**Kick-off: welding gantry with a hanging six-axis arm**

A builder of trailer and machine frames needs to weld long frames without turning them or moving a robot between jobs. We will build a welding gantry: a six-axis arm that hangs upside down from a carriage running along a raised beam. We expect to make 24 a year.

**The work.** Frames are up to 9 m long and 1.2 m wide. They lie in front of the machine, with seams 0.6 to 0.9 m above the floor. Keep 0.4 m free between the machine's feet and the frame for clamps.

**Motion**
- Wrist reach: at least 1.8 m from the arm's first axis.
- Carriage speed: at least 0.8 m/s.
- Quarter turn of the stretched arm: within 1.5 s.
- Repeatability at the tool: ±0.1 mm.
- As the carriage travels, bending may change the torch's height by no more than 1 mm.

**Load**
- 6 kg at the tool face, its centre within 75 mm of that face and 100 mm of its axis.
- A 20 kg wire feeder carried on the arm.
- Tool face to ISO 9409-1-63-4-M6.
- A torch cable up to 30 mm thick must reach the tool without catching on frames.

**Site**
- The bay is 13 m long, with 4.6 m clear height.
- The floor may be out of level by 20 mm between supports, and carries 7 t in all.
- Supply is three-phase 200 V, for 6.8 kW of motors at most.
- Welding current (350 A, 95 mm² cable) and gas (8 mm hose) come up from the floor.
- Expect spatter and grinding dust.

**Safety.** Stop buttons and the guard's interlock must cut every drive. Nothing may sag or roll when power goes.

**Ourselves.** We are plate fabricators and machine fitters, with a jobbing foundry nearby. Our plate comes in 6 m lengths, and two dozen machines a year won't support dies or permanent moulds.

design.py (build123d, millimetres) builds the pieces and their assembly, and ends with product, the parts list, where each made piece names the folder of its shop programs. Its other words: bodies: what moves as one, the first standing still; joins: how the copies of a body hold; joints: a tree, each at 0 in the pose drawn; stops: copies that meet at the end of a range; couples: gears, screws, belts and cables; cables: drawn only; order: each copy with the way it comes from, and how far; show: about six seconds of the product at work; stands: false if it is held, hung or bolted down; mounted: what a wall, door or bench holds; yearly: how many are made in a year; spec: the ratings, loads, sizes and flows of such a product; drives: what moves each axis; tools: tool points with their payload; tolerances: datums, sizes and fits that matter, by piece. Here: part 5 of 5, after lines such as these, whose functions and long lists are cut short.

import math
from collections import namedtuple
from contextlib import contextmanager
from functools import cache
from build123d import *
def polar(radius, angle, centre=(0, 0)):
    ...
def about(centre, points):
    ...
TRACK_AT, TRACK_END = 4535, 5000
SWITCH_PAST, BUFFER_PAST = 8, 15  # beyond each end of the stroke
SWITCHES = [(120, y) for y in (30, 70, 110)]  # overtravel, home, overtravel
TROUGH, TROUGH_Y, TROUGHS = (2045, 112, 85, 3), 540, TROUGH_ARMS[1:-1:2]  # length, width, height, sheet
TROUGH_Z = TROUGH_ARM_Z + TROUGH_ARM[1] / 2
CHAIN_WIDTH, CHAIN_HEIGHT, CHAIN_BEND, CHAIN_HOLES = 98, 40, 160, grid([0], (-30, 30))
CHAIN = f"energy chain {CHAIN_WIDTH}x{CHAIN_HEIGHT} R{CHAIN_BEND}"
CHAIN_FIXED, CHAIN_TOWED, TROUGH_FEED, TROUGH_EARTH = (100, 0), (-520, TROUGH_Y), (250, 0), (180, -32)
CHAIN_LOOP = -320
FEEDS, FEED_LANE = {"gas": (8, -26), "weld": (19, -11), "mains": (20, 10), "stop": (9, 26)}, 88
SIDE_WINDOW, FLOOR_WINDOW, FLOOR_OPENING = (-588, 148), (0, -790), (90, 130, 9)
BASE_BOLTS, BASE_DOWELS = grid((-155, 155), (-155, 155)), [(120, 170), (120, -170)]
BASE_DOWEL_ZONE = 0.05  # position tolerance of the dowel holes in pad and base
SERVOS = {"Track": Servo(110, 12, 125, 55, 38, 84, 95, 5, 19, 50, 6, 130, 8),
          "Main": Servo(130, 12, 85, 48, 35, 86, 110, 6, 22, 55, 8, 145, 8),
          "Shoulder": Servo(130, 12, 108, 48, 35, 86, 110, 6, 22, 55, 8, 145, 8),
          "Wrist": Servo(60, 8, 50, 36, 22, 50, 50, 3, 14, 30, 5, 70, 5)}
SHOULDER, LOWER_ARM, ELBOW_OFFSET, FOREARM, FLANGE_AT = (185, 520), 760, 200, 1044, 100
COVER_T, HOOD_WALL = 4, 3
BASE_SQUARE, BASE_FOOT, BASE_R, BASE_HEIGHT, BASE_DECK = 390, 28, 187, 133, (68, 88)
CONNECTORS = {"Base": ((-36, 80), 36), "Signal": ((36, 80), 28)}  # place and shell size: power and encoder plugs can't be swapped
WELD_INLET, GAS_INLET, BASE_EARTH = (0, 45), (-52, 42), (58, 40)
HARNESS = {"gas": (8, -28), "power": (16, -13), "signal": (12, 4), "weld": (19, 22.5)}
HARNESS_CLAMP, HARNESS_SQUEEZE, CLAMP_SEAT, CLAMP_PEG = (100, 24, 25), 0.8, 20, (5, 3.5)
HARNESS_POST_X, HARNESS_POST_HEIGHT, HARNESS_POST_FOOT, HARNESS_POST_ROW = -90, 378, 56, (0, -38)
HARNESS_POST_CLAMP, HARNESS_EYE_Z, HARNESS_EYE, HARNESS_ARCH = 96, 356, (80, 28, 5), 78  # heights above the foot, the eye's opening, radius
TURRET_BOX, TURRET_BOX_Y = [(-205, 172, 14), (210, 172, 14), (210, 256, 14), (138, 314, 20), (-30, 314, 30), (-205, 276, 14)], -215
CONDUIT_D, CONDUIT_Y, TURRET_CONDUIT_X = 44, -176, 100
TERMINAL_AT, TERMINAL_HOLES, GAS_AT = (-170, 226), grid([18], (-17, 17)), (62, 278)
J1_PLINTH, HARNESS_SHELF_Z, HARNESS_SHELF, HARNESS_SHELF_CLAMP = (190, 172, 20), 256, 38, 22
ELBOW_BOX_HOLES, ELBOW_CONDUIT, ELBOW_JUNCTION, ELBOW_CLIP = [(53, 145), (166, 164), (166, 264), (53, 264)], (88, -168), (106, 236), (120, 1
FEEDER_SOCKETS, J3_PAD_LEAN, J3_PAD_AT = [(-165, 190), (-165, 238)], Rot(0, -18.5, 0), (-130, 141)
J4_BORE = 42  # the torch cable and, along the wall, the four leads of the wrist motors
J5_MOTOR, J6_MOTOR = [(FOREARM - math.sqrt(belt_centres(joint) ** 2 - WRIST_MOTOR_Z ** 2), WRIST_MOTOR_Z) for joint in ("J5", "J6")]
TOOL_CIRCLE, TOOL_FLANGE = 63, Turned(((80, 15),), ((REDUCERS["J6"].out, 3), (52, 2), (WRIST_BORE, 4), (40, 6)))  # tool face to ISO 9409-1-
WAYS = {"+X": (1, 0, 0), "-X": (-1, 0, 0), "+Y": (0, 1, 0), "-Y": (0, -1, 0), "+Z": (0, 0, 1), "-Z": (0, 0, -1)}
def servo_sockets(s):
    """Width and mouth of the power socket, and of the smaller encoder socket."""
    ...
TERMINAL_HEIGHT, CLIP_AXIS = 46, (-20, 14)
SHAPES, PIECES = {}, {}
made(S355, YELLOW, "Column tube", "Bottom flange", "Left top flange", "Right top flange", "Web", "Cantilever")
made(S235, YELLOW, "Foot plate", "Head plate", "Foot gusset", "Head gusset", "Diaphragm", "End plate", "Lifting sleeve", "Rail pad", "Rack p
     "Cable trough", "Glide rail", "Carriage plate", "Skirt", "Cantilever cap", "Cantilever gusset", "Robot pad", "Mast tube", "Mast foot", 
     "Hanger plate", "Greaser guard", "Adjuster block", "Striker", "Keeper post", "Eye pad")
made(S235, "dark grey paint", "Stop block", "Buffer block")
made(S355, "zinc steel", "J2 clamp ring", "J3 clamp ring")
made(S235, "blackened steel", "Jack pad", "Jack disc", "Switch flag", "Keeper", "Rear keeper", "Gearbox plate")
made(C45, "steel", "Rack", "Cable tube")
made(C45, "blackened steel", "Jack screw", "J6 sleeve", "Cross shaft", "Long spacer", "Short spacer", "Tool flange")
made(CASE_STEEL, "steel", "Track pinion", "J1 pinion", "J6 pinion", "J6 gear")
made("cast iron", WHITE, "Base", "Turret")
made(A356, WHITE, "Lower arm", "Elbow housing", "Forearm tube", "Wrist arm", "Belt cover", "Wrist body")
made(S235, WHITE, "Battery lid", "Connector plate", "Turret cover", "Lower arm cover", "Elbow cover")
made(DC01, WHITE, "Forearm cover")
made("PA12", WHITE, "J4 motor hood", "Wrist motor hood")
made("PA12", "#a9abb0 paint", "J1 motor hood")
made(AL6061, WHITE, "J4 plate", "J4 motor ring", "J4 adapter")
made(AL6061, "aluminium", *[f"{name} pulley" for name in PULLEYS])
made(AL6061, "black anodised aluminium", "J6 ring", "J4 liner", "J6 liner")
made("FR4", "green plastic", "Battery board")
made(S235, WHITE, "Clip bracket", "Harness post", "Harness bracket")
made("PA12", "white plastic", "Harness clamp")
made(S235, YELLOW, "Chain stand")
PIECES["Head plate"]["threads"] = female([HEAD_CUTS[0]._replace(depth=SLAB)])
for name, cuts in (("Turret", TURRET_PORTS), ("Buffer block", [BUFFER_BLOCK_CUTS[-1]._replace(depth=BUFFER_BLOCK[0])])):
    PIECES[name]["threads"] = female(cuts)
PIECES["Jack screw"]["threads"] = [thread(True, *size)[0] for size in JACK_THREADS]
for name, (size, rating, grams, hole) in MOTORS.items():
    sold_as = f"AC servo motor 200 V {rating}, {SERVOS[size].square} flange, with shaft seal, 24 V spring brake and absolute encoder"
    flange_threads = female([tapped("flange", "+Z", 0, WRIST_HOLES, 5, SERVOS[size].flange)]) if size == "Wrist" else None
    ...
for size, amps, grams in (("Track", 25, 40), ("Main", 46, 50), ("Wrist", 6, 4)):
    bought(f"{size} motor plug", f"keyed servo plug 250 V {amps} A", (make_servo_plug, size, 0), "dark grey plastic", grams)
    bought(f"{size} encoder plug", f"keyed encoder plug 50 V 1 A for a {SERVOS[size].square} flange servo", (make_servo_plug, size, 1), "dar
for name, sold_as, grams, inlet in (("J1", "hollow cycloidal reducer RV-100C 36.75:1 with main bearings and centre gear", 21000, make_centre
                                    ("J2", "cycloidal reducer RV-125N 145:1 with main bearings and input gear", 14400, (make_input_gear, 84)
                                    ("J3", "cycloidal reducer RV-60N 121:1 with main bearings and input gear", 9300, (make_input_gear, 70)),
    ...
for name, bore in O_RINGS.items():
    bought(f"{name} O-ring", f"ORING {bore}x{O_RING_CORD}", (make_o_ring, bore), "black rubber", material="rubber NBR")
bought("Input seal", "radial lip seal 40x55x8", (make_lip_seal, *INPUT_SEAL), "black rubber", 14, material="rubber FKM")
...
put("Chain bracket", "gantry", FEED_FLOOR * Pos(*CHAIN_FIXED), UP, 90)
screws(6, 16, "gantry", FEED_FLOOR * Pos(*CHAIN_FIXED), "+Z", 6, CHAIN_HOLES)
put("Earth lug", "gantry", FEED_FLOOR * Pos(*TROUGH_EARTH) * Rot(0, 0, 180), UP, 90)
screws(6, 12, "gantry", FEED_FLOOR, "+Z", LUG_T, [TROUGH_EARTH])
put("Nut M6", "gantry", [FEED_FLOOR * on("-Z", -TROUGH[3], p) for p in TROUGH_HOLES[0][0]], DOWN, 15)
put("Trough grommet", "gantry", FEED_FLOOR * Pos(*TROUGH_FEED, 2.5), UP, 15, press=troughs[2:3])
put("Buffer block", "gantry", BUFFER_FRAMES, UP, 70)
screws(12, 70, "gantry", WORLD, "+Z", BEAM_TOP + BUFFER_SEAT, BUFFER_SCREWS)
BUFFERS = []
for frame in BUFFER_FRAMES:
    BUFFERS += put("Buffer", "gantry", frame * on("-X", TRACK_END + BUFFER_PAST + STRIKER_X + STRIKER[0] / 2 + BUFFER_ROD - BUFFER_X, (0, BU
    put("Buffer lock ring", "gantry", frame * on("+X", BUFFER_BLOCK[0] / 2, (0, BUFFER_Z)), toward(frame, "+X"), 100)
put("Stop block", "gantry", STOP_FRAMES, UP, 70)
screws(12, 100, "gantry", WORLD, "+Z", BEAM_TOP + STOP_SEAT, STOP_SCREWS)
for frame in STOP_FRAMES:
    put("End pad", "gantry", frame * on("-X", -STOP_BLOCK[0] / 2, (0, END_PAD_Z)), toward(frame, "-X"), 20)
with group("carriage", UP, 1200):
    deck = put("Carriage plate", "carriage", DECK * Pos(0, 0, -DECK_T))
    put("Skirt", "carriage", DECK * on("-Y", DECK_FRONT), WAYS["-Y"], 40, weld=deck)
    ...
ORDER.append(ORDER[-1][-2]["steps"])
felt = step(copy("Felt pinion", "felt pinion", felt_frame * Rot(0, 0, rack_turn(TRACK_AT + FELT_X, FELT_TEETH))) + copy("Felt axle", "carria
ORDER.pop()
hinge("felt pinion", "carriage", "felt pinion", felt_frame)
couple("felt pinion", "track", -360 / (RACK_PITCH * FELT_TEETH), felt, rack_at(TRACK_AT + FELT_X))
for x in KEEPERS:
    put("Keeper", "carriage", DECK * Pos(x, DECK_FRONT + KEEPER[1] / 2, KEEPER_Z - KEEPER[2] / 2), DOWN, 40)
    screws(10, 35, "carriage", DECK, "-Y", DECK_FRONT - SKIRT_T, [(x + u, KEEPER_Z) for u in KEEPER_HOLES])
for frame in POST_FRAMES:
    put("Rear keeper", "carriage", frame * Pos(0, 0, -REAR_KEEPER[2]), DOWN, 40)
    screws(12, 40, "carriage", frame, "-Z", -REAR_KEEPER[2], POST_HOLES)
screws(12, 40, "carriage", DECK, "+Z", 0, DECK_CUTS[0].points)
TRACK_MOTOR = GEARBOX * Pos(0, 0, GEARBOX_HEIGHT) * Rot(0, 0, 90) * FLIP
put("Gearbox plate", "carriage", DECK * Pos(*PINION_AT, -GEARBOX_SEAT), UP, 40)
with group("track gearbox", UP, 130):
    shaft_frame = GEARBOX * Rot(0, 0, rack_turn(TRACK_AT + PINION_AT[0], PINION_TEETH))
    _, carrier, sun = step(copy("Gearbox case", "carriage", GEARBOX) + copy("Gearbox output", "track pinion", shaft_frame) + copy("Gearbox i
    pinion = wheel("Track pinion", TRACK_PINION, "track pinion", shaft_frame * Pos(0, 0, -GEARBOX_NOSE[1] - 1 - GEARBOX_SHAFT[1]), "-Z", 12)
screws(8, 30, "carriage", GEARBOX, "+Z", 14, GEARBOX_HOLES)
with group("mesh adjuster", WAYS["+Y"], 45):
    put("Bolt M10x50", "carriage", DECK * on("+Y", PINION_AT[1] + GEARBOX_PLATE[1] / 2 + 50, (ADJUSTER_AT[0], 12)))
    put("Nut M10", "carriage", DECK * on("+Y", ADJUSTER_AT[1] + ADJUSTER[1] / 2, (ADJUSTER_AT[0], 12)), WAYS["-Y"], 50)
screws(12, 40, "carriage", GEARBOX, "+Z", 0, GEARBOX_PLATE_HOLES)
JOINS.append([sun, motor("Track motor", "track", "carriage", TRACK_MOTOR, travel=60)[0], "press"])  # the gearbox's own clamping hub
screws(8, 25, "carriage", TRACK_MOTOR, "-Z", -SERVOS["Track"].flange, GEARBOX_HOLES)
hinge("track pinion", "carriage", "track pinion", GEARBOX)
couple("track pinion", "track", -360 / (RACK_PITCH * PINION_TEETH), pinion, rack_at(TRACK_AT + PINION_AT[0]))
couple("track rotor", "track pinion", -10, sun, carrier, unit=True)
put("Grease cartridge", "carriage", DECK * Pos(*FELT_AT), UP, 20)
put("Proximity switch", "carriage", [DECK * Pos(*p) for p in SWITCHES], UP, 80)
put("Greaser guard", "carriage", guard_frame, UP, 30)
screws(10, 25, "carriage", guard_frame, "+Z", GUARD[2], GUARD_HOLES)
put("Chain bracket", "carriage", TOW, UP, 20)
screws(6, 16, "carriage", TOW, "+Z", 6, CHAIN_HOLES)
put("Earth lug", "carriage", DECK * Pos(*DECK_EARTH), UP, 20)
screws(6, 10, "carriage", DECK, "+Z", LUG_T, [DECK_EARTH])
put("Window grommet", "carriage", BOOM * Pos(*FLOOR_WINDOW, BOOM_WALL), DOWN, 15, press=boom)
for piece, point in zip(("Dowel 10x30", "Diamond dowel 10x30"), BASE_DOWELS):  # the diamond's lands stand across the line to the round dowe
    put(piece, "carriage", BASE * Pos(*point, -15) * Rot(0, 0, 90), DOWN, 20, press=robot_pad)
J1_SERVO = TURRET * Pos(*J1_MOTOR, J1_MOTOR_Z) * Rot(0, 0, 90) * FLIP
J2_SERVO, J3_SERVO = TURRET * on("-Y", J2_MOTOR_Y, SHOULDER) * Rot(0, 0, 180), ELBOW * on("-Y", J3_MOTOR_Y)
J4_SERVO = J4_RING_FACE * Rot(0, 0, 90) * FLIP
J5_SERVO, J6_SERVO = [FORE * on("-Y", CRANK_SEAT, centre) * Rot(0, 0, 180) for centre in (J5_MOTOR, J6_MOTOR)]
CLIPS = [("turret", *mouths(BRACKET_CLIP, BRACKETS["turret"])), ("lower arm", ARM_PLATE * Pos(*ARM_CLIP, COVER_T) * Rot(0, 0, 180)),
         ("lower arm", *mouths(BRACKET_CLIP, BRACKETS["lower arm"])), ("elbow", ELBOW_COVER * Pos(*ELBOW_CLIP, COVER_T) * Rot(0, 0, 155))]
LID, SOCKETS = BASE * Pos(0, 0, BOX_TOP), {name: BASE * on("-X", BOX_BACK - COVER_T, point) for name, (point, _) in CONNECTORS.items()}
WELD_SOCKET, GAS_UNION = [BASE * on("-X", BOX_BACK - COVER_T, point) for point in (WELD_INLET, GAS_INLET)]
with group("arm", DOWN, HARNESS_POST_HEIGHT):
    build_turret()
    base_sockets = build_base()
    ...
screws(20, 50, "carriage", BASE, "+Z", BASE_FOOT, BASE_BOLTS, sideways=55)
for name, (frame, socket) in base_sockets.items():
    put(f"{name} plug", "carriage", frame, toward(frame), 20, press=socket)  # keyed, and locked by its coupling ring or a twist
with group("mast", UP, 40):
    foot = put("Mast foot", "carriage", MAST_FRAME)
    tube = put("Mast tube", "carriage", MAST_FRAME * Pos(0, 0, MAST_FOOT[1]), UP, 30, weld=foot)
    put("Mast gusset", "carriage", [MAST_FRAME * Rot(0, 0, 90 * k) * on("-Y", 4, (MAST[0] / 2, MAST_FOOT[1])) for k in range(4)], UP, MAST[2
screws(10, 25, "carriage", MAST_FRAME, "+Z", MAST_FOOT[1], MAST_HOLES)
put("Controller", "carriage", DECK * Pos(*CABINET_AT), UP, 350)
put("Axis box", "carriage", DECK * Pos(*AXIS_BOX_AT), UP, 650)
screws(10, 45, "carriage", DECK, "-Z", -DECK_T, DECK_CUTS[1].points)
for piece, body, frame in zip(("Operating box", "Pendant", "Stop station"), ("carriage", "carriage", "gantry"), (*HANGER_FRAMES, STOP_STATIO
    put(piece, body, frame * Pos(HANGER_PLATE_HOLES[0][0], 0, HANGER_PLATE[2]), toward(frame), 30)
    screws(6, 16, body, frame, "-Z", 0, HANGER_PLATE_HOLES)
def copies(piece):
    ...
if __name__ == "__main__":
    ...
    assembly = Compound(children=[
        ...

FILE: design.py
        *copies("Rail pad"),  # Rail pad
        *copies("Rack pad"),  # Rack pad
        *copies("Cable trough"),  # Cable trough
        *copies("Glide rail"),  # Glide rail
        *copies("Washer M16"),  # Washer M16
        *copies("Bolt M16x130"),  # Bolt M16x130
        *copies("Nut M16"),  # Nut M16
        *copies("Rail"),  # Rail
        *copies("Screw M12x40"),  # Screw M12x40
        *copies("Guide block"),  # Guide block
        *copies("Rack"),  # Rack
        *copies("Screw M10x55"),  # Screw M10x55
        *copies("Dowel 8x60"),  # Dowel 8x60
        *copies("Switch flag"),  # Switch flag
        *copies("Screw M8x20"),  # Screw M8x20
        *copies("Chain bracket"),  # Chain bracket
        *copies("Screw M6x16"),  # Screw M6x16
        *copies("Earth lug"),  # Earth lug
        *copies("Screw M6x12"),  # Screw M6x12
        *copies("Nut M6"),  # Nut M6
        *copies("Trough grommet"),  # Trough grommet
        *copies("Buffer block"),  # Buffer block
        *copies("Screw M12x70"),  # Screw M12x70
        *copies("Buffer"),  # Buffer
        *copies("Buffer lock ring"),  # Buffer lock ring
        *copies("Stop block"),  # Stop block
        *copies("Screw M12x100"),  # Screw M12x100
        *copies("End pad"),  # End pad
        *copies("Carriage plate"),  # Carriage plate
        *copies("Skirt"),  # Skirt
        *copies("Adjuster block"),  # Adjuster block
        *copies("Chain stand"),  # Chain stand
        *copies("Striker"),  # Striker
        *copies("Keeper post"),  # Keeper post
        *copies("Cantilever"),  # Cantilever
        *copies("Cantilever cap"),  # Cantilever cap
        *copies("Eye pad"),  # Eye pad
        *copies("Robot pad"),  # Robot pad
        *copies("Cantilever gusset"),  # Cantilever gusset
        *copies("Hanger tube"),  # Hanger tube
        *copies("Carriage eye"),  # Carriage eye
        *copies("Felt pinion"),  # Felt pinion
        *copies("Felt axle"),  # Felt axle
        *copies("Keeper"),  # Keeper
        *copies("Screw M10x35"),  # Screw M10x35
        *copies("Rear keeper"),  # Rear keeper
        *copies("Gearbox plate"),  # Gearbox plate
        *copies("Gearbox case"),  # Gearbox case
        *copies("Gearbox output"),  # Gearbox output
        *copies("Gearbox input"),  # Gearbox input
        *copies("Track pinion"),  # Track pinion
        *copies("Set screw M8x12"),  # Set screw M8x12
        *copies("Screw M8x30"),  # Screw M8x30
        *copies("Bolt M10x50"),  # Bolt M10x50
        *copies("Nut M10"),  # Nut M10
        *copies("Track motor stator"),  # Track motor stator
        *copies("Track motor brake"),  # Track motor brake
        *copies("Track motor encoder"),  # Track motor encoder
        *copies("Track motor rotor"),  # Track motor rotor
        *copies("Track motor plug"),  # Track motor plug
        *copies("Track encoder plug"),  # Track encoder plug
        *copies("Screw M8x25"),  # Screw M8x25
        *copies("Grease cartridge"),  # Grease cartridge
        *copies("Proximity switch"),  # Proximity switch
        *copies("Greaser guard"),  # Greaser guard
        *copies("Screw M10x25"),  # Screw M10x25
        *copies("Screw M6x10"),  # Screw M6x10
        *copies("Window grommet"),  # Window grommet
        *copies("Dowel 10x30"),  # Dowel 10x30
        *copies("Diamond dowel 10x30"),  # Diamond dowel 10x30
        *copies("Turret"),  # Turret
        *copies("Tube seal"),  # Tube seal
        *copies("Dowel 20x50"),  # Dowel 20x50
        *copies("J1 reducer case"),  # J1 reducer case
        *copies("J1 reducer output"),  # J1 reducer output
        *copies("J1 reducer input"),  # J1 reducer input
        *copies("J1 O-ring"),  # J1 O-ring
        *copies("Centre bearing inner"),  # Centre bearing inner
        *copies("Centre bearing outer"),  # Centre bearing outer
        *copies("Screw M10x40"),  # Screw M10x40
        *copies("Motor O-ring"),  # Motor O-ring
        *copies("Main motor stator"),  # Main motor stator
        *copies("Main motor brake"),  # Main motor brake
        *copies("Main motor encoder"),  # Main motor encoder
        *copies("Main motor rotor"),  # Main motor rotor
        *copies("Main motor plug"),  # Main motor plug
        *copies("Main encoder plug"),  # Main encoder plug
        *copies("J1 pinion"),  # J1 pinion
        *copies("Set screw M6x10"),  # Set screw M6x10
        *copies("J1 motor hood"),  # J1 motor hood
        *copies("Screw M4x35"),  # Screw M4x35
        *copies("Input seal"),  # Input seal
        *copies("J2 reducer case"),  # J2 reducer case
        *copies("J2 reducer output"),  # J2 reducer output
        *copies("J2 O-ring"),  # J2 O-ring
        *copies("Shoulder motor stator"),  # Shoulder motor stator
        *copies("Shoulder motor brake"),  # Shoulder motor brake
        *copies("Shoulder motor encoder"),  # Shoulder motor encoder
        *copies("Shoulder motor rotor"),  # Shoulder motor rotor
        *copies("J2 reducer input"),  # J2 reducer input
        *copies("Grease plug"),  # Grease plug
        *copies("Lifting eye"),  # Lifting eye
        *copies("Shoulder stop pad"),  # Shoulder stop pad
        *copies("Turret grommet"),  # Turret grommet
        *copies("Conduit grommet"),  # Conduit grommet
        *copies("Dowel 6x16"),  # Dowel 6x16
        *copies("Harness bracket"),  # Harness bracket
        *copies("Harness clamp"),  # Harness clamp
        *copies("Screw M5x25"),  # Screw M5x25
        *copies("Screw M6x16 with thread lock"),  # Screw M6x16 with thread lock
        *copies("Turret cover"),  # Turret cover
        *copies("Junction block"),  # Junction block
        *copies("Screw M3x8"),  # Screw M3x8
        *copies("Gas outlet"),  # Gas outlet
        *copies("Gas nut"),  # Gas nut
        *copies("Screw M5x12"),  # Screw M5x12
        *copies("Weld terminal"),  # Weld terminal
        *copies("Screw M4x40"),  # Screw M4x40
        *copies("Base"),  # Base
        *copies("Cable tube"),  # Cable tube
        *copies("Base grease plug"),  # Base grease plug
        *copies("Edge bush"),  # Edge bush
        *copies("Dowel 8x20"),  # Dowel 8x20
        *copies("Stop sleeve"),  # Stop sleeve
        *copies("Output O-ring"),  # Output O-ring
        *copies("Harness post"),  # Harness post
        *copies("Post grommet"),  # Post grommet
        *copies("Connector plate"),  # Connector plate
        *copies("Base socket"),  # Base socket
        *copies("Socket nut"),  # Socket nut
        *copies("Signal socket"),  # Signal socket
        *copies("Signal socket nut"),  # Signal socket nut
        *copies("Weld inlet"),  # Weld inlet
        *copies("Gas inlet"),  # Gas inlet
        *copies("Weld inlet nut"),  # Weld inlet nut
        *copies("Battery lid"),  # Battery lid
        *copies("Board spacer"),  # Board spacer
        *copies("Battery board"),  # Battery board
        *copies("Screw M3x12"),  # Screw M3x12
        *copies("Battery holder"),  # Battery holder
        *copies("Battery"),  # Battery
        *copies("Lower arm"),  # Lower arm
        *copies("J2 clamp ring"),  # J2 clamp ring
        *copies("Screw M10x45"),  # Screw M10x45
        *copies("Stop pad"),  # Stop pad
        *copies("Elbow housing"),  # Elbow housing
        *copies("J3 reducer case"),  # J3 reducer case
        *copies("J3 reducer output"),  # J3 reducer output
        *copies("J3 O-ring"),  # J3 O-ring
        *copies("Screw M8x40"),  # Screw M8x40
        *copies("J3 reducer input"),  # J3 reducer input
        *copies("Feeder socket"),  # Feeder socket
        *copies("Screw M10x20"),  # Screw M10x20
        *copies("Screw M5x10"),  # Screw M5x10
        *copies("Elbow grommet"),  # Elbow grommet
        *copies("Dowel 6x24"),  # Dowel 6x24
        *copies("Diamond dowel 6x20"),  # Diamond dowel 6x20
        *copies("J4 plate"),  # J4 plate
        *copies("J4 reducer case"),  # J4 reducer case
        *copies("J4 reducer output"),  # J4 reducer output
        *copies("J4 reducer input"),  # J4 reducer input
        *copies("J4 driven pulley"),  # J4 driven pulley
        *copies("Set screw M4x6"),  # Set screw M4x6
        *copies("Screw M5x35"),  # Screw M5x35
        *copies("J4 motor ring"),  # J4 motor ring
        *copies("Wrist motor stator"),  # Wrist motor stator
        *copies("Wrist motor brake"),  # Wrist motor brake
        *copies("Wrist motor encoder"),  # Wrist motor encoder
        *copies("Wrist motor rotor"),  # Wrist motor rotor
        *copies("Wrist motor plug"),  # Wrist motor plug
        *copies("Wrist encoder plug"),  # Wrist encoder plug
        *copies("Screw M5x16"),  # Screw M5x16
        *copies("J4 belt"),  # J4 belt
        *copies("J4 motor pulley"),  # J4 motor pulley
        *copies("Screw M6x25"),  # Screw M6x25
        *copies("Elbow cover"),  # Elbow cover
        *copies("J3 clamp ring"),  # J3 clamp ring
        *copies("J4 liner"),  # J4 liner
        *copies("Forearm tube"),  # Forearm tube
        *copies("J4 adapter"),  # J4 adapter
        *copies("Screw M6x30"),  # Screw M6x30
        *copies("Dowel 6x20"),  # Dowel 6x20
        *copies("Wrist arm"),  # Wrist arm
        *copies("J5 reducer case"),  # J5 reducer case
        *copies("J5 reducer output"),  # J5 reducer output
        *copies("J5 reducer input"),  # J5 reducer input
        *copies("Screw M3x20"),  # Screw M3x20
        *copies("Wrist body"),  # Wrist body
        *copies("Bearing inner"),  # Bearing inner
        *copies("Bearing outer"),  # Bearing outer
        *copies("Short spacer"),  # Short spacer
        *copies("Mitre gear"),  # Mitre gear
        *copies("J6 pinion"),  # J6 pinion
        *copies("Set screw M4x4"),  # Set screw M4x4
        *copies("J6 sleeve"),  # J6 sleeve
        *copies("Long spacer"),  # Long spacer
        *copies("Cross shaft"),  # Cross shaft
        *copies("Sealing cap"),  # Sealing cap
        *copies("Liner seal"),  # Liner seal
        *copies("Wrist grease plug"),  # Wrist grease plug
        *copies("J6 ring"),  # J6 ring
        *copies("Screw M4x16"),  # Screw M4x16
        *copies("J6 reducer case"),  # J6 reducer case
        *copies("J6 reducer output"),  # J6 reducer output
        *copies("J6 reducer input"),  # J6 reducer input
        *copies("J6 gear"),  # J6 gear
        *copies("Set screw M4x5"),  # Set screw M4x5
        *copies("J6 liner"),  # J6 liner
        *copies("Tool flange"),  # Tool flange
        *copies("J5 driven pulley"),  # J5 driven pulley
        *copies("J5 belt"),  # J5 belt
        *copies("J5 motor pulley"),  # J5 motor pulley
        *copies("J6 motor pulley"),  # J6 motor pulley
        *copies("J6 belt"),  # J6 belt
        *copies("J6 driven pulley"),  # J6 driven pulley
        *copies("Belt cover"),  # Belt cover
        *copies("Screw M4x50"),  # Screw M4x50
        *copies("Wrist motor hood"),  # Wrist motor hood
        *copies("Screw M4x8"),  # Screw M4x8
        *copies("Screw M10x30"),  # Screw M10x30
        *copies("Forearm cover"),  # Forearm cover
        *copies("J4 motor hood"),  # J4 motor hood
        *copies("Screw M4x10"),  # Screw M4x10
        *copies("Lower arm cover"),  # Lower arm cover
        *copies("Clip bracket"),  # Clip bracket
        *copies("Cable clip"),  # Cable clip
        *copies("Screw M4x6"),  # Screw M4x6
        *copies("Screw M20x50"),  # Screw M20x50
        *copies("Base plug"),  # Base plug
        *copies("Signal plug"),  # Signal plug
        *copies("Weld plug"),  # Weld plug
        *copies("Mast foot"),  # Mast foot
        *copies("Mast tube"),  # Mast tube
        *copies("Mast gusset"),  # Mast gusset
        *copies("Controller"),  # Controller
        *copies("Axis box"),  # Axis box
        *copies("Operating box"),  # Operating box
        *copies("Pendant"),  # Pendant
        *copies("Stop station"),  # Stop station
    ])


def through(body, frame, *points):
    return [[body, at(frame, *point)] for point in points]


def laid(body, frame, *stations):
    """Points along smooth bends from one (point, heading) to the next."""
    ends = [(Vector(point), Vector(WAYS.get(way, way)).normalized()) for point, way in stations]
    bends = [Edge.make_bezier(a, a + u * 0.39 * (b - a).length, b - v * 0.39 * (b - a).length, b) for (a, u), (b, v) in zip(ends, ends[1:])]
    points = [ends[0], *[(bend @ (k / count), bend % (k / count)) for bend in bends for count in [math.ceil(bend.length / 40)] for k in range(1, count + 1)]]
    return [[body, at(frame, *point), toward(frame, tuple(way))] for point, way in points]


def cable(d, *stretches, finish="black rubber", sold_as=None):
    points = [point for stretch in stretches for point in stretch]
    for before, point, after in zip([points[0], *points], points, [*points[1:], points[-1]]):
        legs = [Vector(b[1]) - Vector(a[1]) for a, b in ((before, point), (point, after)) if a is not b]
        if len(point) == 2:
            point.append([round(v, 4) for v in sum((leg.normalized() for leg in legs), Vector()).normalized()])
    return {"d": d, "finish": finish, "through": points, **({"bought": sold_as} if sold_as else {})}


def j1_line(name, inlet, hanging, in_tube, outlet):
    """From the connector plate through the post's clamp and eye, down the axis, and through the turret's clamp to the cover.
    hanging, in_tube: its place in the bundle below the arch, and near the cable tube's end."""
    d, lane = HARNESS[name]
    lift, half = (d - HARNESS_SQUEEZE) / 2, HARNESS_CLAMP[1] / 2
    x, top = HARNESS_POST_X - COVER_T / 2, BASE_DECK[0] - HARNESS_EYE_Z
    first = [((HARNESS_POST_X - COVER_T - lift, lane, BASE_DECK[0] - HARNESS_POST_CLAMP + end), "-Z") for end in (half, -half)]
    arch = [((x - HARNESS_ARCH, lane, top + HARNESS_ARCH), "-Z"), ((x, lane, top), "+X"), ((*hanging, top + hanging[0] - x), "+Z")]
    second = [((-lane, end - J1_PLINTH[1] / 2 - HARNESS_SHELF_CLAMP, HARNESS_SHELF_Z + lift), "-Y") for end in (half, -half)]
    return cable(d, laid("carriage", BASE, *inlet, *first, *arch), laid("turret", TURRET, (in_tube, "+Z"), *second, *outlet), sold_as=HARNESS_TYPES[name])


def plug(body, frame, size, which):
    width, place = servo_sockets(SERVOS[size])[which]
    return through(body, frame * place, (0, 0, 0.35 * width))

def motor_leads(which):
    """Power with brake (0) or encoder (1): one lead to each of the seven motors."""
    main, small, s = (9, 6)[which], (6, 5)[which], (-1, 1)[which]
    elbow_start = lambda x: through("elbow", ELBOW, (x, -174, 236 + 6 * s), (x, -120, 230 + 6 * s))
    wall = lambda k: polar(J4_BORE / 2 - 3.5, 90 - (11, 32)[which] * k)
    wrist = [cable(small, elbow_start(112 + 5 * k), through("elbow", ELBOW, (112 + 5 * k, -40, 222 + 4 * s)), through("elbow", FORE, (148, *wall(k))),
                   through("forearm", FORE, (200, *wall(k)), (262, *wall(k)), (290, *wall(k)), (440, 25 + 3.5 * k, 30 + 3.5 * s), (610, 3.3 * k - 14, 44 + 3.3 * s), (660, 3.3 * k - 14, 45 + 3.3 * s),
                           (x - 14, 3.3 * k - 10 + 8 * which, 45 + 3 * s)), plug("forearm", frame, "Wrist", which))
             for k, x, frame in ((-1, J5_MOTOR[0], J5_SERVO), (1, J6_MOTOR[0], J6_SERVO))]
    return [cable(main + 5, through("carriage", DECK, (438, 345 + 40 * s, 250), (440, 300 + 40 * s, 400 + 20 * which), (450, 150, 380 + 40 * which), (440, 20, 340 + 50 * which)),
                  plug("carriage", TRACK_MOTOR, "Track", which)),
            cable(main, through("turret", TURRET, (4 + 5 * s, -189, 220), (-8 + 4 * s, -158 + 4 * s, 224), (-42 + 2 * s, -124 + 4 * s, 238 - 3 * s), (-57, -88, 246 - 5 * s),
                                (-50.5, -45, 252 - 5 * s), (-50.5, 22 * which - 13, 269 - 8 * which), (-50.5, 28 * which, 300), (-50.5, 28 * which, 325 + 30 * which)),
                  plug("turret", J1_SERVO, "Main", which)),
            cable(main, through("turret", TURRET, (36 + 5 * s, -189, 220), (63 + 5 * s, -90, 232), (48 + 5 * s, 80, 236), (46 + 5 * s, 136, 285), (46 + 5 * s, 136, 320), (120, 135 + 25 * which, 385)),
                  plug("turret", J2_SERVO, "Shoulder", which)),
            cable(main, elbow_start(88), through("elbow", ELBOW, (95, 30, 205 + 5 * s), (95, 66, 205 + 5 * s), (60, 112 + 30 * which, 170), (8, 112 + 40 * which, 115)),
                  plug("elbow", J3_SERVO, "Main", which)),
            cable(small, elbow_start(98), through("elbow", ELBOW, (105, 30, 205 + 4 * s), (105, 66, 205 + 4 * s), (130, 128, 176 + 4 * s), (200, 140, 146 + 4 * s), (229, 112, 126 + 4 * s), (233, 97, 117 + 4 * s),
                                                  (255, 91 - 6 * which, 114 + 10 * which)), plug("elbow", J4_SERVO, "Wrist", which)),
            *wrist]


def clipped_at(index):
    body, frame = CLIPS[index]
    sense = -1 if index % 2 else 1
    return through(body, frame, *[(CLIP_AXIS[0], sense * y, CLIP_AXIS[1]) for y in (-12, 12)])


def feed(name, *start):
    """A line rises behind the far column, runs along the trough's arms, loops back under the trough and slants up through its floor into the chain."""
    d, lane = FEEDS[name]
    y = TROUGH_Y + FEED_LANE + lane
    return cable(d, start, through("gantry", WORLD, (lane - 4000, y + 30, 250), (-4000, y, 2080), (-3960, y, 2185), (-3800, y, 2212), *[(x, y, TROUGH_Z + d / 2 + 1) for x in range(-3500, -499, 300)]),
                 through("gantry", FEED_FLOOR * Pos(0, lane), (420, FEED_LANE, 5), (515, FEED_LANE, 0), (586, 82, -32), (615, 64, -100), (586, 42, -168), (515, 21, -195), (445, 6, -166)),
                 through("gantry", FEED_FLOOR * Pos(*TROUGH_FEED) * Pos(0, lane), (60, 0, -52), (0, 0, -2), (-36, 0, 18), (-76, 0, 25), (-115, 0, 26)), sold_as=FEED_TYPES[name])


def along_cantilever(x, window):
    """Down the inside of the cantilever and out of its floor."""
    u, v = about(FLOOR_WINDOW, [window])[0]
    return through("carriage", BOOM, (x, 270, 170), (x, -200, 60), ((x + u) / 2, v + 130, 60), (u, v, 5))


def towed(name):
    """The carriage's end of a line in the chain."""
    return through("carriage", TOW, (35, FEEDS[name][1], 26), (110, FEEDS[name][1], 26))


def energy_chain():
    low, end = 6 + CHAIN_HEIGHT / 2, TRACK_AT + CHAIN_TOWED[0] - TROUGHS[2]
    bend = [((CHAIN_LOOP, 0, low), "-X"), ((CHAIN_LOOP - CHAIN_BEND, 0, low + CHAIN_BEND), "+Z"), ((CHAIN_LOOP, 0, low + 2 * CHAIN_BEND), "+X")]
    glide = [(x, 0, 1.5 * CHAIN_HEIGHT + 1) for x in range(1300, round(end) - 1400, 300)]
    return cable(CHAIN_HEIGHT, through("gantry", FEED_FLOOR, (*CHAIN_FIXED, low)), laid("gantry", FEED_FLOOR, *bend), through("gantry", FEED_FLOOR, (500, 0, 190), *glide),
                 through("carriage", TOW, (-160, 0, low), (0, 0, low)), finish="black plastic", sold_as=CHAIN)


# Supply: 3 x 200 V 32 A and earth from the hall's breaker, through the energy chain to the controller's main breaker.
# The controller makes the 280 V bus and 24 V 10 A, and its fans cool it. Beam, carriage and arm base each have an earth stud of their own.
# Track motor, 200 V 8 A (24 A peak), brake 24 V 0.8 A, encoder 5 V: the axis box, which the controller feeds and commands.
# J1 to J3, 200 V 9 to 14 A (42 A peak), and J4 to J6, 200 V 1.6 A (5 A peak), with brakes on 24 V: the controller's six channels and brake
# relays, by the power trunk through base socket 1, the turret's block, the conduit and the elbow's block, then one lead a motor, each with an earth core.
# Encoders, 5 V 0.1 A: the signal trunk through base socket 2 and the same blocks; 3.6 V backup from the fused cell by the battery board.
# Home and overtravel switches, 24 V: the controller's safe inputs. Stop buttons of pendant, operating box and the far column's stop station, and the
# guard interlock that plugs into that station: two channels that open the drive contactors and drop all seven brakes. The station's line runs
# through the chain, with cores for the welder's commands. Welding current, 350 A in 95 mm2, and shielding gas come from the floor by chain and
# cantilever to their inlets on the base, and go through J1 to terminal and outlet on the turret.
# The welding cable slides in its clips and ends in a coil at the elbow: source, wire feeder and torch are not fitted.
EARTH = "#8fb52a plastic"
FEED_TYPES = {name: f"{line}, PUR, rated for energy chains at a radius of 7.5 x d" for name, line in
              (("gas", "gas hose 8x5"), ("weld", "welding cable 95 mm2"), ("mains", "mains cable 4G10"), ("stop", "control cable"))}
HARNESS_TYPES = {name: f"{line}, PUR, robot grade, rated for torsion of +-360 deg/m" for name, line in
                 (("gas", "gas hose 8x5"), ("weld", "welding cable 95 mm2"), ("power", "motor and brake trunk"), ("signal", "screened encoder trunk"))}
CABLES = [*[feed(name, *through("gantry", WORLD, (4 * FEEDS[name][1] - 3300, 1100, 10), (3 * FEEDS[name][1] - 3850, 800, 14))) for name in ("mains", "weld", "gas")],
          feed("stop", *through("gantry", STOP_STATION, (35, 65, 40), (35, 500, 40)), *through("gantry", WORLD, (-4740, 160, 130), (-4790, 500, 16), (-4700, 830, 8), (-4150, 830, 20))),
          energy_chain(),
          *[cable(FEEDS[name][0], towed(name), through("carriage", DECK, (-290, TROUGH_Y + FEEDS[name][1], 130), (-200, TROUGH_Y + FEEDS[name][1], 130))) for name in ("mains", "stop")],
          cable(FEEDS["weld"][0], towed("weld"), through("carriage", DECK, (-290, 440, 150), (-212, 332, 170)), along_cantilever(-56, (-8, -28)), through("carriage", WELD_SOCKET, (0, 0, 140), (0, 0, 76))),
          cable(FEEDS["gas"][0], towed("gas"), through("carriage", DECK, (-305, 425, 132), (-220, 328, 146)), along_cantilever(-74, (28, -40)), through("carriage", GAS_UNION, (0, 0, 120), (0, 0, 18))),
          cable(5, through("gantry", FEED_FLOOR, (158, -32, 4), (146, -20, 6), (143, 0, 10), (139, 9, 20)), finish=EARTH),
          cable(5, through("carriage", DECK, (-268, 450, 4), (-235, 450, 30), (-200, 450, 50)), finish=EARTH),
          cable(4, through("carriage", BASE, (-311, 36, 40), (-296, 26, 42), (-282, 30, 58), (-297, 36, 72)), finish=EARTH),
          j1_line("weld", [((-307, *WELD_INLET), "+X"), ((-167, 20, 47), (12, 1, 0))], (-13, 30), (-10, 11, 173),
                  [((-92, -184, 253), (-11, 1, -2)), ((TERMINAL_AT[0], TURRET_BOX_Y + 6, TERMINAL_AT[1]), (-3, -4, -1))]),
          j1_line("gas", [((-303, *GAS_INLET), "+X"), ((-158, -32, 44), (8, 1, 0))], (36, -9), (17, -3, 193), [((GAS_AT[0], TURRET_BOX_Y + 12, GAS_AT[1]), "-Y")]),
          *[cable(d, through("carriage", DECK, (20 + 30 * s, 410, 420), (-32 + 30 * s, 352, 330)), along_cantilever(25 * s, (16 * s, 25)),
                  through("carriage", BOOM, (34 * s, -880, -92)), through("carriage", socket, (0, 0, 76)))
            for d, s, socket in zip((22, 16), (1, -1), SOCKETS.values())],
          j1_line("power", [((-297, *CONNECTORS["Base"][0]), "+X"), ((-165, -16, 47), (8, 1, -1))], (44, 25), (8, 14, 182),
                  [((16, -157, 252), (1, -10, -6)), ((20, -189, 237), (1, -10, -3))]),
          j1_line("signal", [((-297, *CONNECTORS["Signal"][0]), "+X"), ((-225, 6, 66), (6, -3, -3)), ((-160, 1, 46), (8, 1, -1))], (-7, 10), (-1, -15, 201),
                  [((0, -155, 250), (2, -10, -7)), ((4, -189, 238), "-Y")]),
          cable(CONDUIT_D, through("turret", TURRET, (TURRET_CONDUIT_X, CONDUIT_Y, 268), (TURRET_CONDUIT_X, CONDUIT_Y, 325)),
                through("lower arm", LOWER, (-14, -190, -90), (-8, -186, 50), (-10, -181, 170), (-10, -180, 370), (-16, -181, 570), (-4, -184, 720)),
                through("elbow", ELBOW, (76, -180, 70), (*ELBOW_CONDUIT, 125), (*ELBOW_CONDUIT, 175))),
          cable(20, through("turret", TURRET, (45, -200, 228), (82, -186, 236), (TURRET_CONDUIT_X, CONDUIT_Y, 268))),
          cable(20, through("elbow", ELBOW, (*ELBOW_CONDUIT, 175), (98, -184, 219))),
          cable(22, through("turret", TURRET, (-128, -242, 232), (-90, -242, 221), (-20, -235, 189), (17, -233, 191), (57, -238, 213), (76, -249, 232)), clipped_at(0),
                through("turret", TURRET, (101, -347, 331), (127, -385, 399)), through("lower arm", LOWER, (0, -381, -61), (18, -335, 13), (25, -256, 94), (21, -229, 148)),
                clipped_at(1), through("lower arm", LOWER, (20, -224, 400), (1, -232, 476), (-11, -245, 503)), clipped_at(2),
                through("lower arm", LOWER, (-55, -329, 590), (-62, -348, 693)), through("elbow", ELBOW, (-13, -307, 39), (77, -238, 106), (119, -220, 154)), clipped_at(3),
                through("elbow", ELBOW, (146, -220, 222), (125, -223, 270), (70, -228, 292), (8, -234, 250), (30, -242, 186), (120, -246, 186), (200, -246, 222))),
          *motor_leads(0), *motor_leads(1),
          cable(1.5, through("carriage", BASE, (-285, 38, 148), (-292, 28, 144), (-280, 4, 136), (-272, -4, 147)), finish="red plastic"),
          cable(1.5, through("carriage", BASE, (-235, 38, 148), (-229, 26, 143), (-258, 4, 135), (-270, -4, 147))),
          *[cable(7, through("elbow", ELBOW, (81, -186, 236 - 6 * k), (68, -172, z + 12 * k), (53, y, z))) for k, (y, z) in enumerate(FEEDER_SOCKETS[::-1])],
          cable(5, through("carriage", BASE, (-260, -54, 146), (-260, -48, 122), (-262, -10, 106), (-275, 28, 90), (-297, 36, 88))),
          cable(14, through("carriage", DECK, (438, 475, 150), (430, 540, 150), (360, 590, 150))),
          *[cable(5, through("carriage", DECK, (x, y, 26), (x, y + 25, 90 - 0.3 * y), (x - 0.2 * y, 280, 60), (x - 0.2 * y, 350, 60))) for x, y in SWITCHES],
          cable(9, through("carriage", DECK, (-170, 860, 60), (-170, 900, 0), (-190, 900, -950), (60, 930, -1220), (190, 980, -930), (310, 1010, -745))),
          cable(9, through("carriage", DECK, (-150, 860, 60), (-150, 905, 0), (-50, 905, -1000), (140, 950, -1310), (260, 1000, -1520), (340, 1010, -1330), (305, 1010, -1110)))]

product = {
    "name": "Welding gantry with an inverted six-axis arm",
    "yearly": 24,
    "pieces": PIECES,
    "bodies": BODIES,
    "joins": JOINS,
    "joints": JOINTS,  # the controller's exclusion zones keep the arm off beam, columns and floor
    # Past the stroke come the overtravel switch, then the shock absorber, and 70 mm into that the end pads; rails and rack run on so far.
    "stops": [{"joint": "track", "at": end + past, "between": pair} for end, past, *pair in zip(JOINTS[0]["range"], (-BUFFER_PAST, BUFFER_PAST), STRIKERS, BUFFERS)],
    "couples": COUPLES,
    "drives": DRIVES,
    "tools": [{"on": "Tool flange-1", "at": at(WRIST, 0, 0, FLANGE_AT), "payload_kg": 6}],
    "cables": CABLES,
    "order": ORDER[0],
    "show": [{"move": {"J1": -80, "J2": -15, "J3": 25, "J5": 20}, "seconds": 1.2},
             {"move": {"J4": 35, "J6": 90}, "seconds": 0.6},
             {"move": {"track": -2600, "J1": -60, "J2": -25, "J3": 40}, "seconds": 2.8, "steady": True},
             {"move": {"J1": -105, "J4": -40, "J5": -25, "J6": -130}, "seconds": 1.2},
             {"move": {"track": 0, "J1": 0, "J2": 0, "J3": 0, "J4": 0, "J5": 0, "J6": 0}, "seconds": 2.8}],
    "stands": False,
    "mounted": FEET + STUDS,
    "tolerances": {**{piece: {"features": [{"at": [*point, 8], "size": "H7", "position": BASE_DOWEL_ZONE} for point in BASE_DOWELS]} for piece in ("Robot pad", "Base")},
                   "together": [["Rack", "Rack pad"]]},
    "spec": {"grams": 5700000, "volts": 200, "watts": 6800, "mates": [["Tool flange-1", f"PCD {TOOL_CIRCLE}"]]},
}
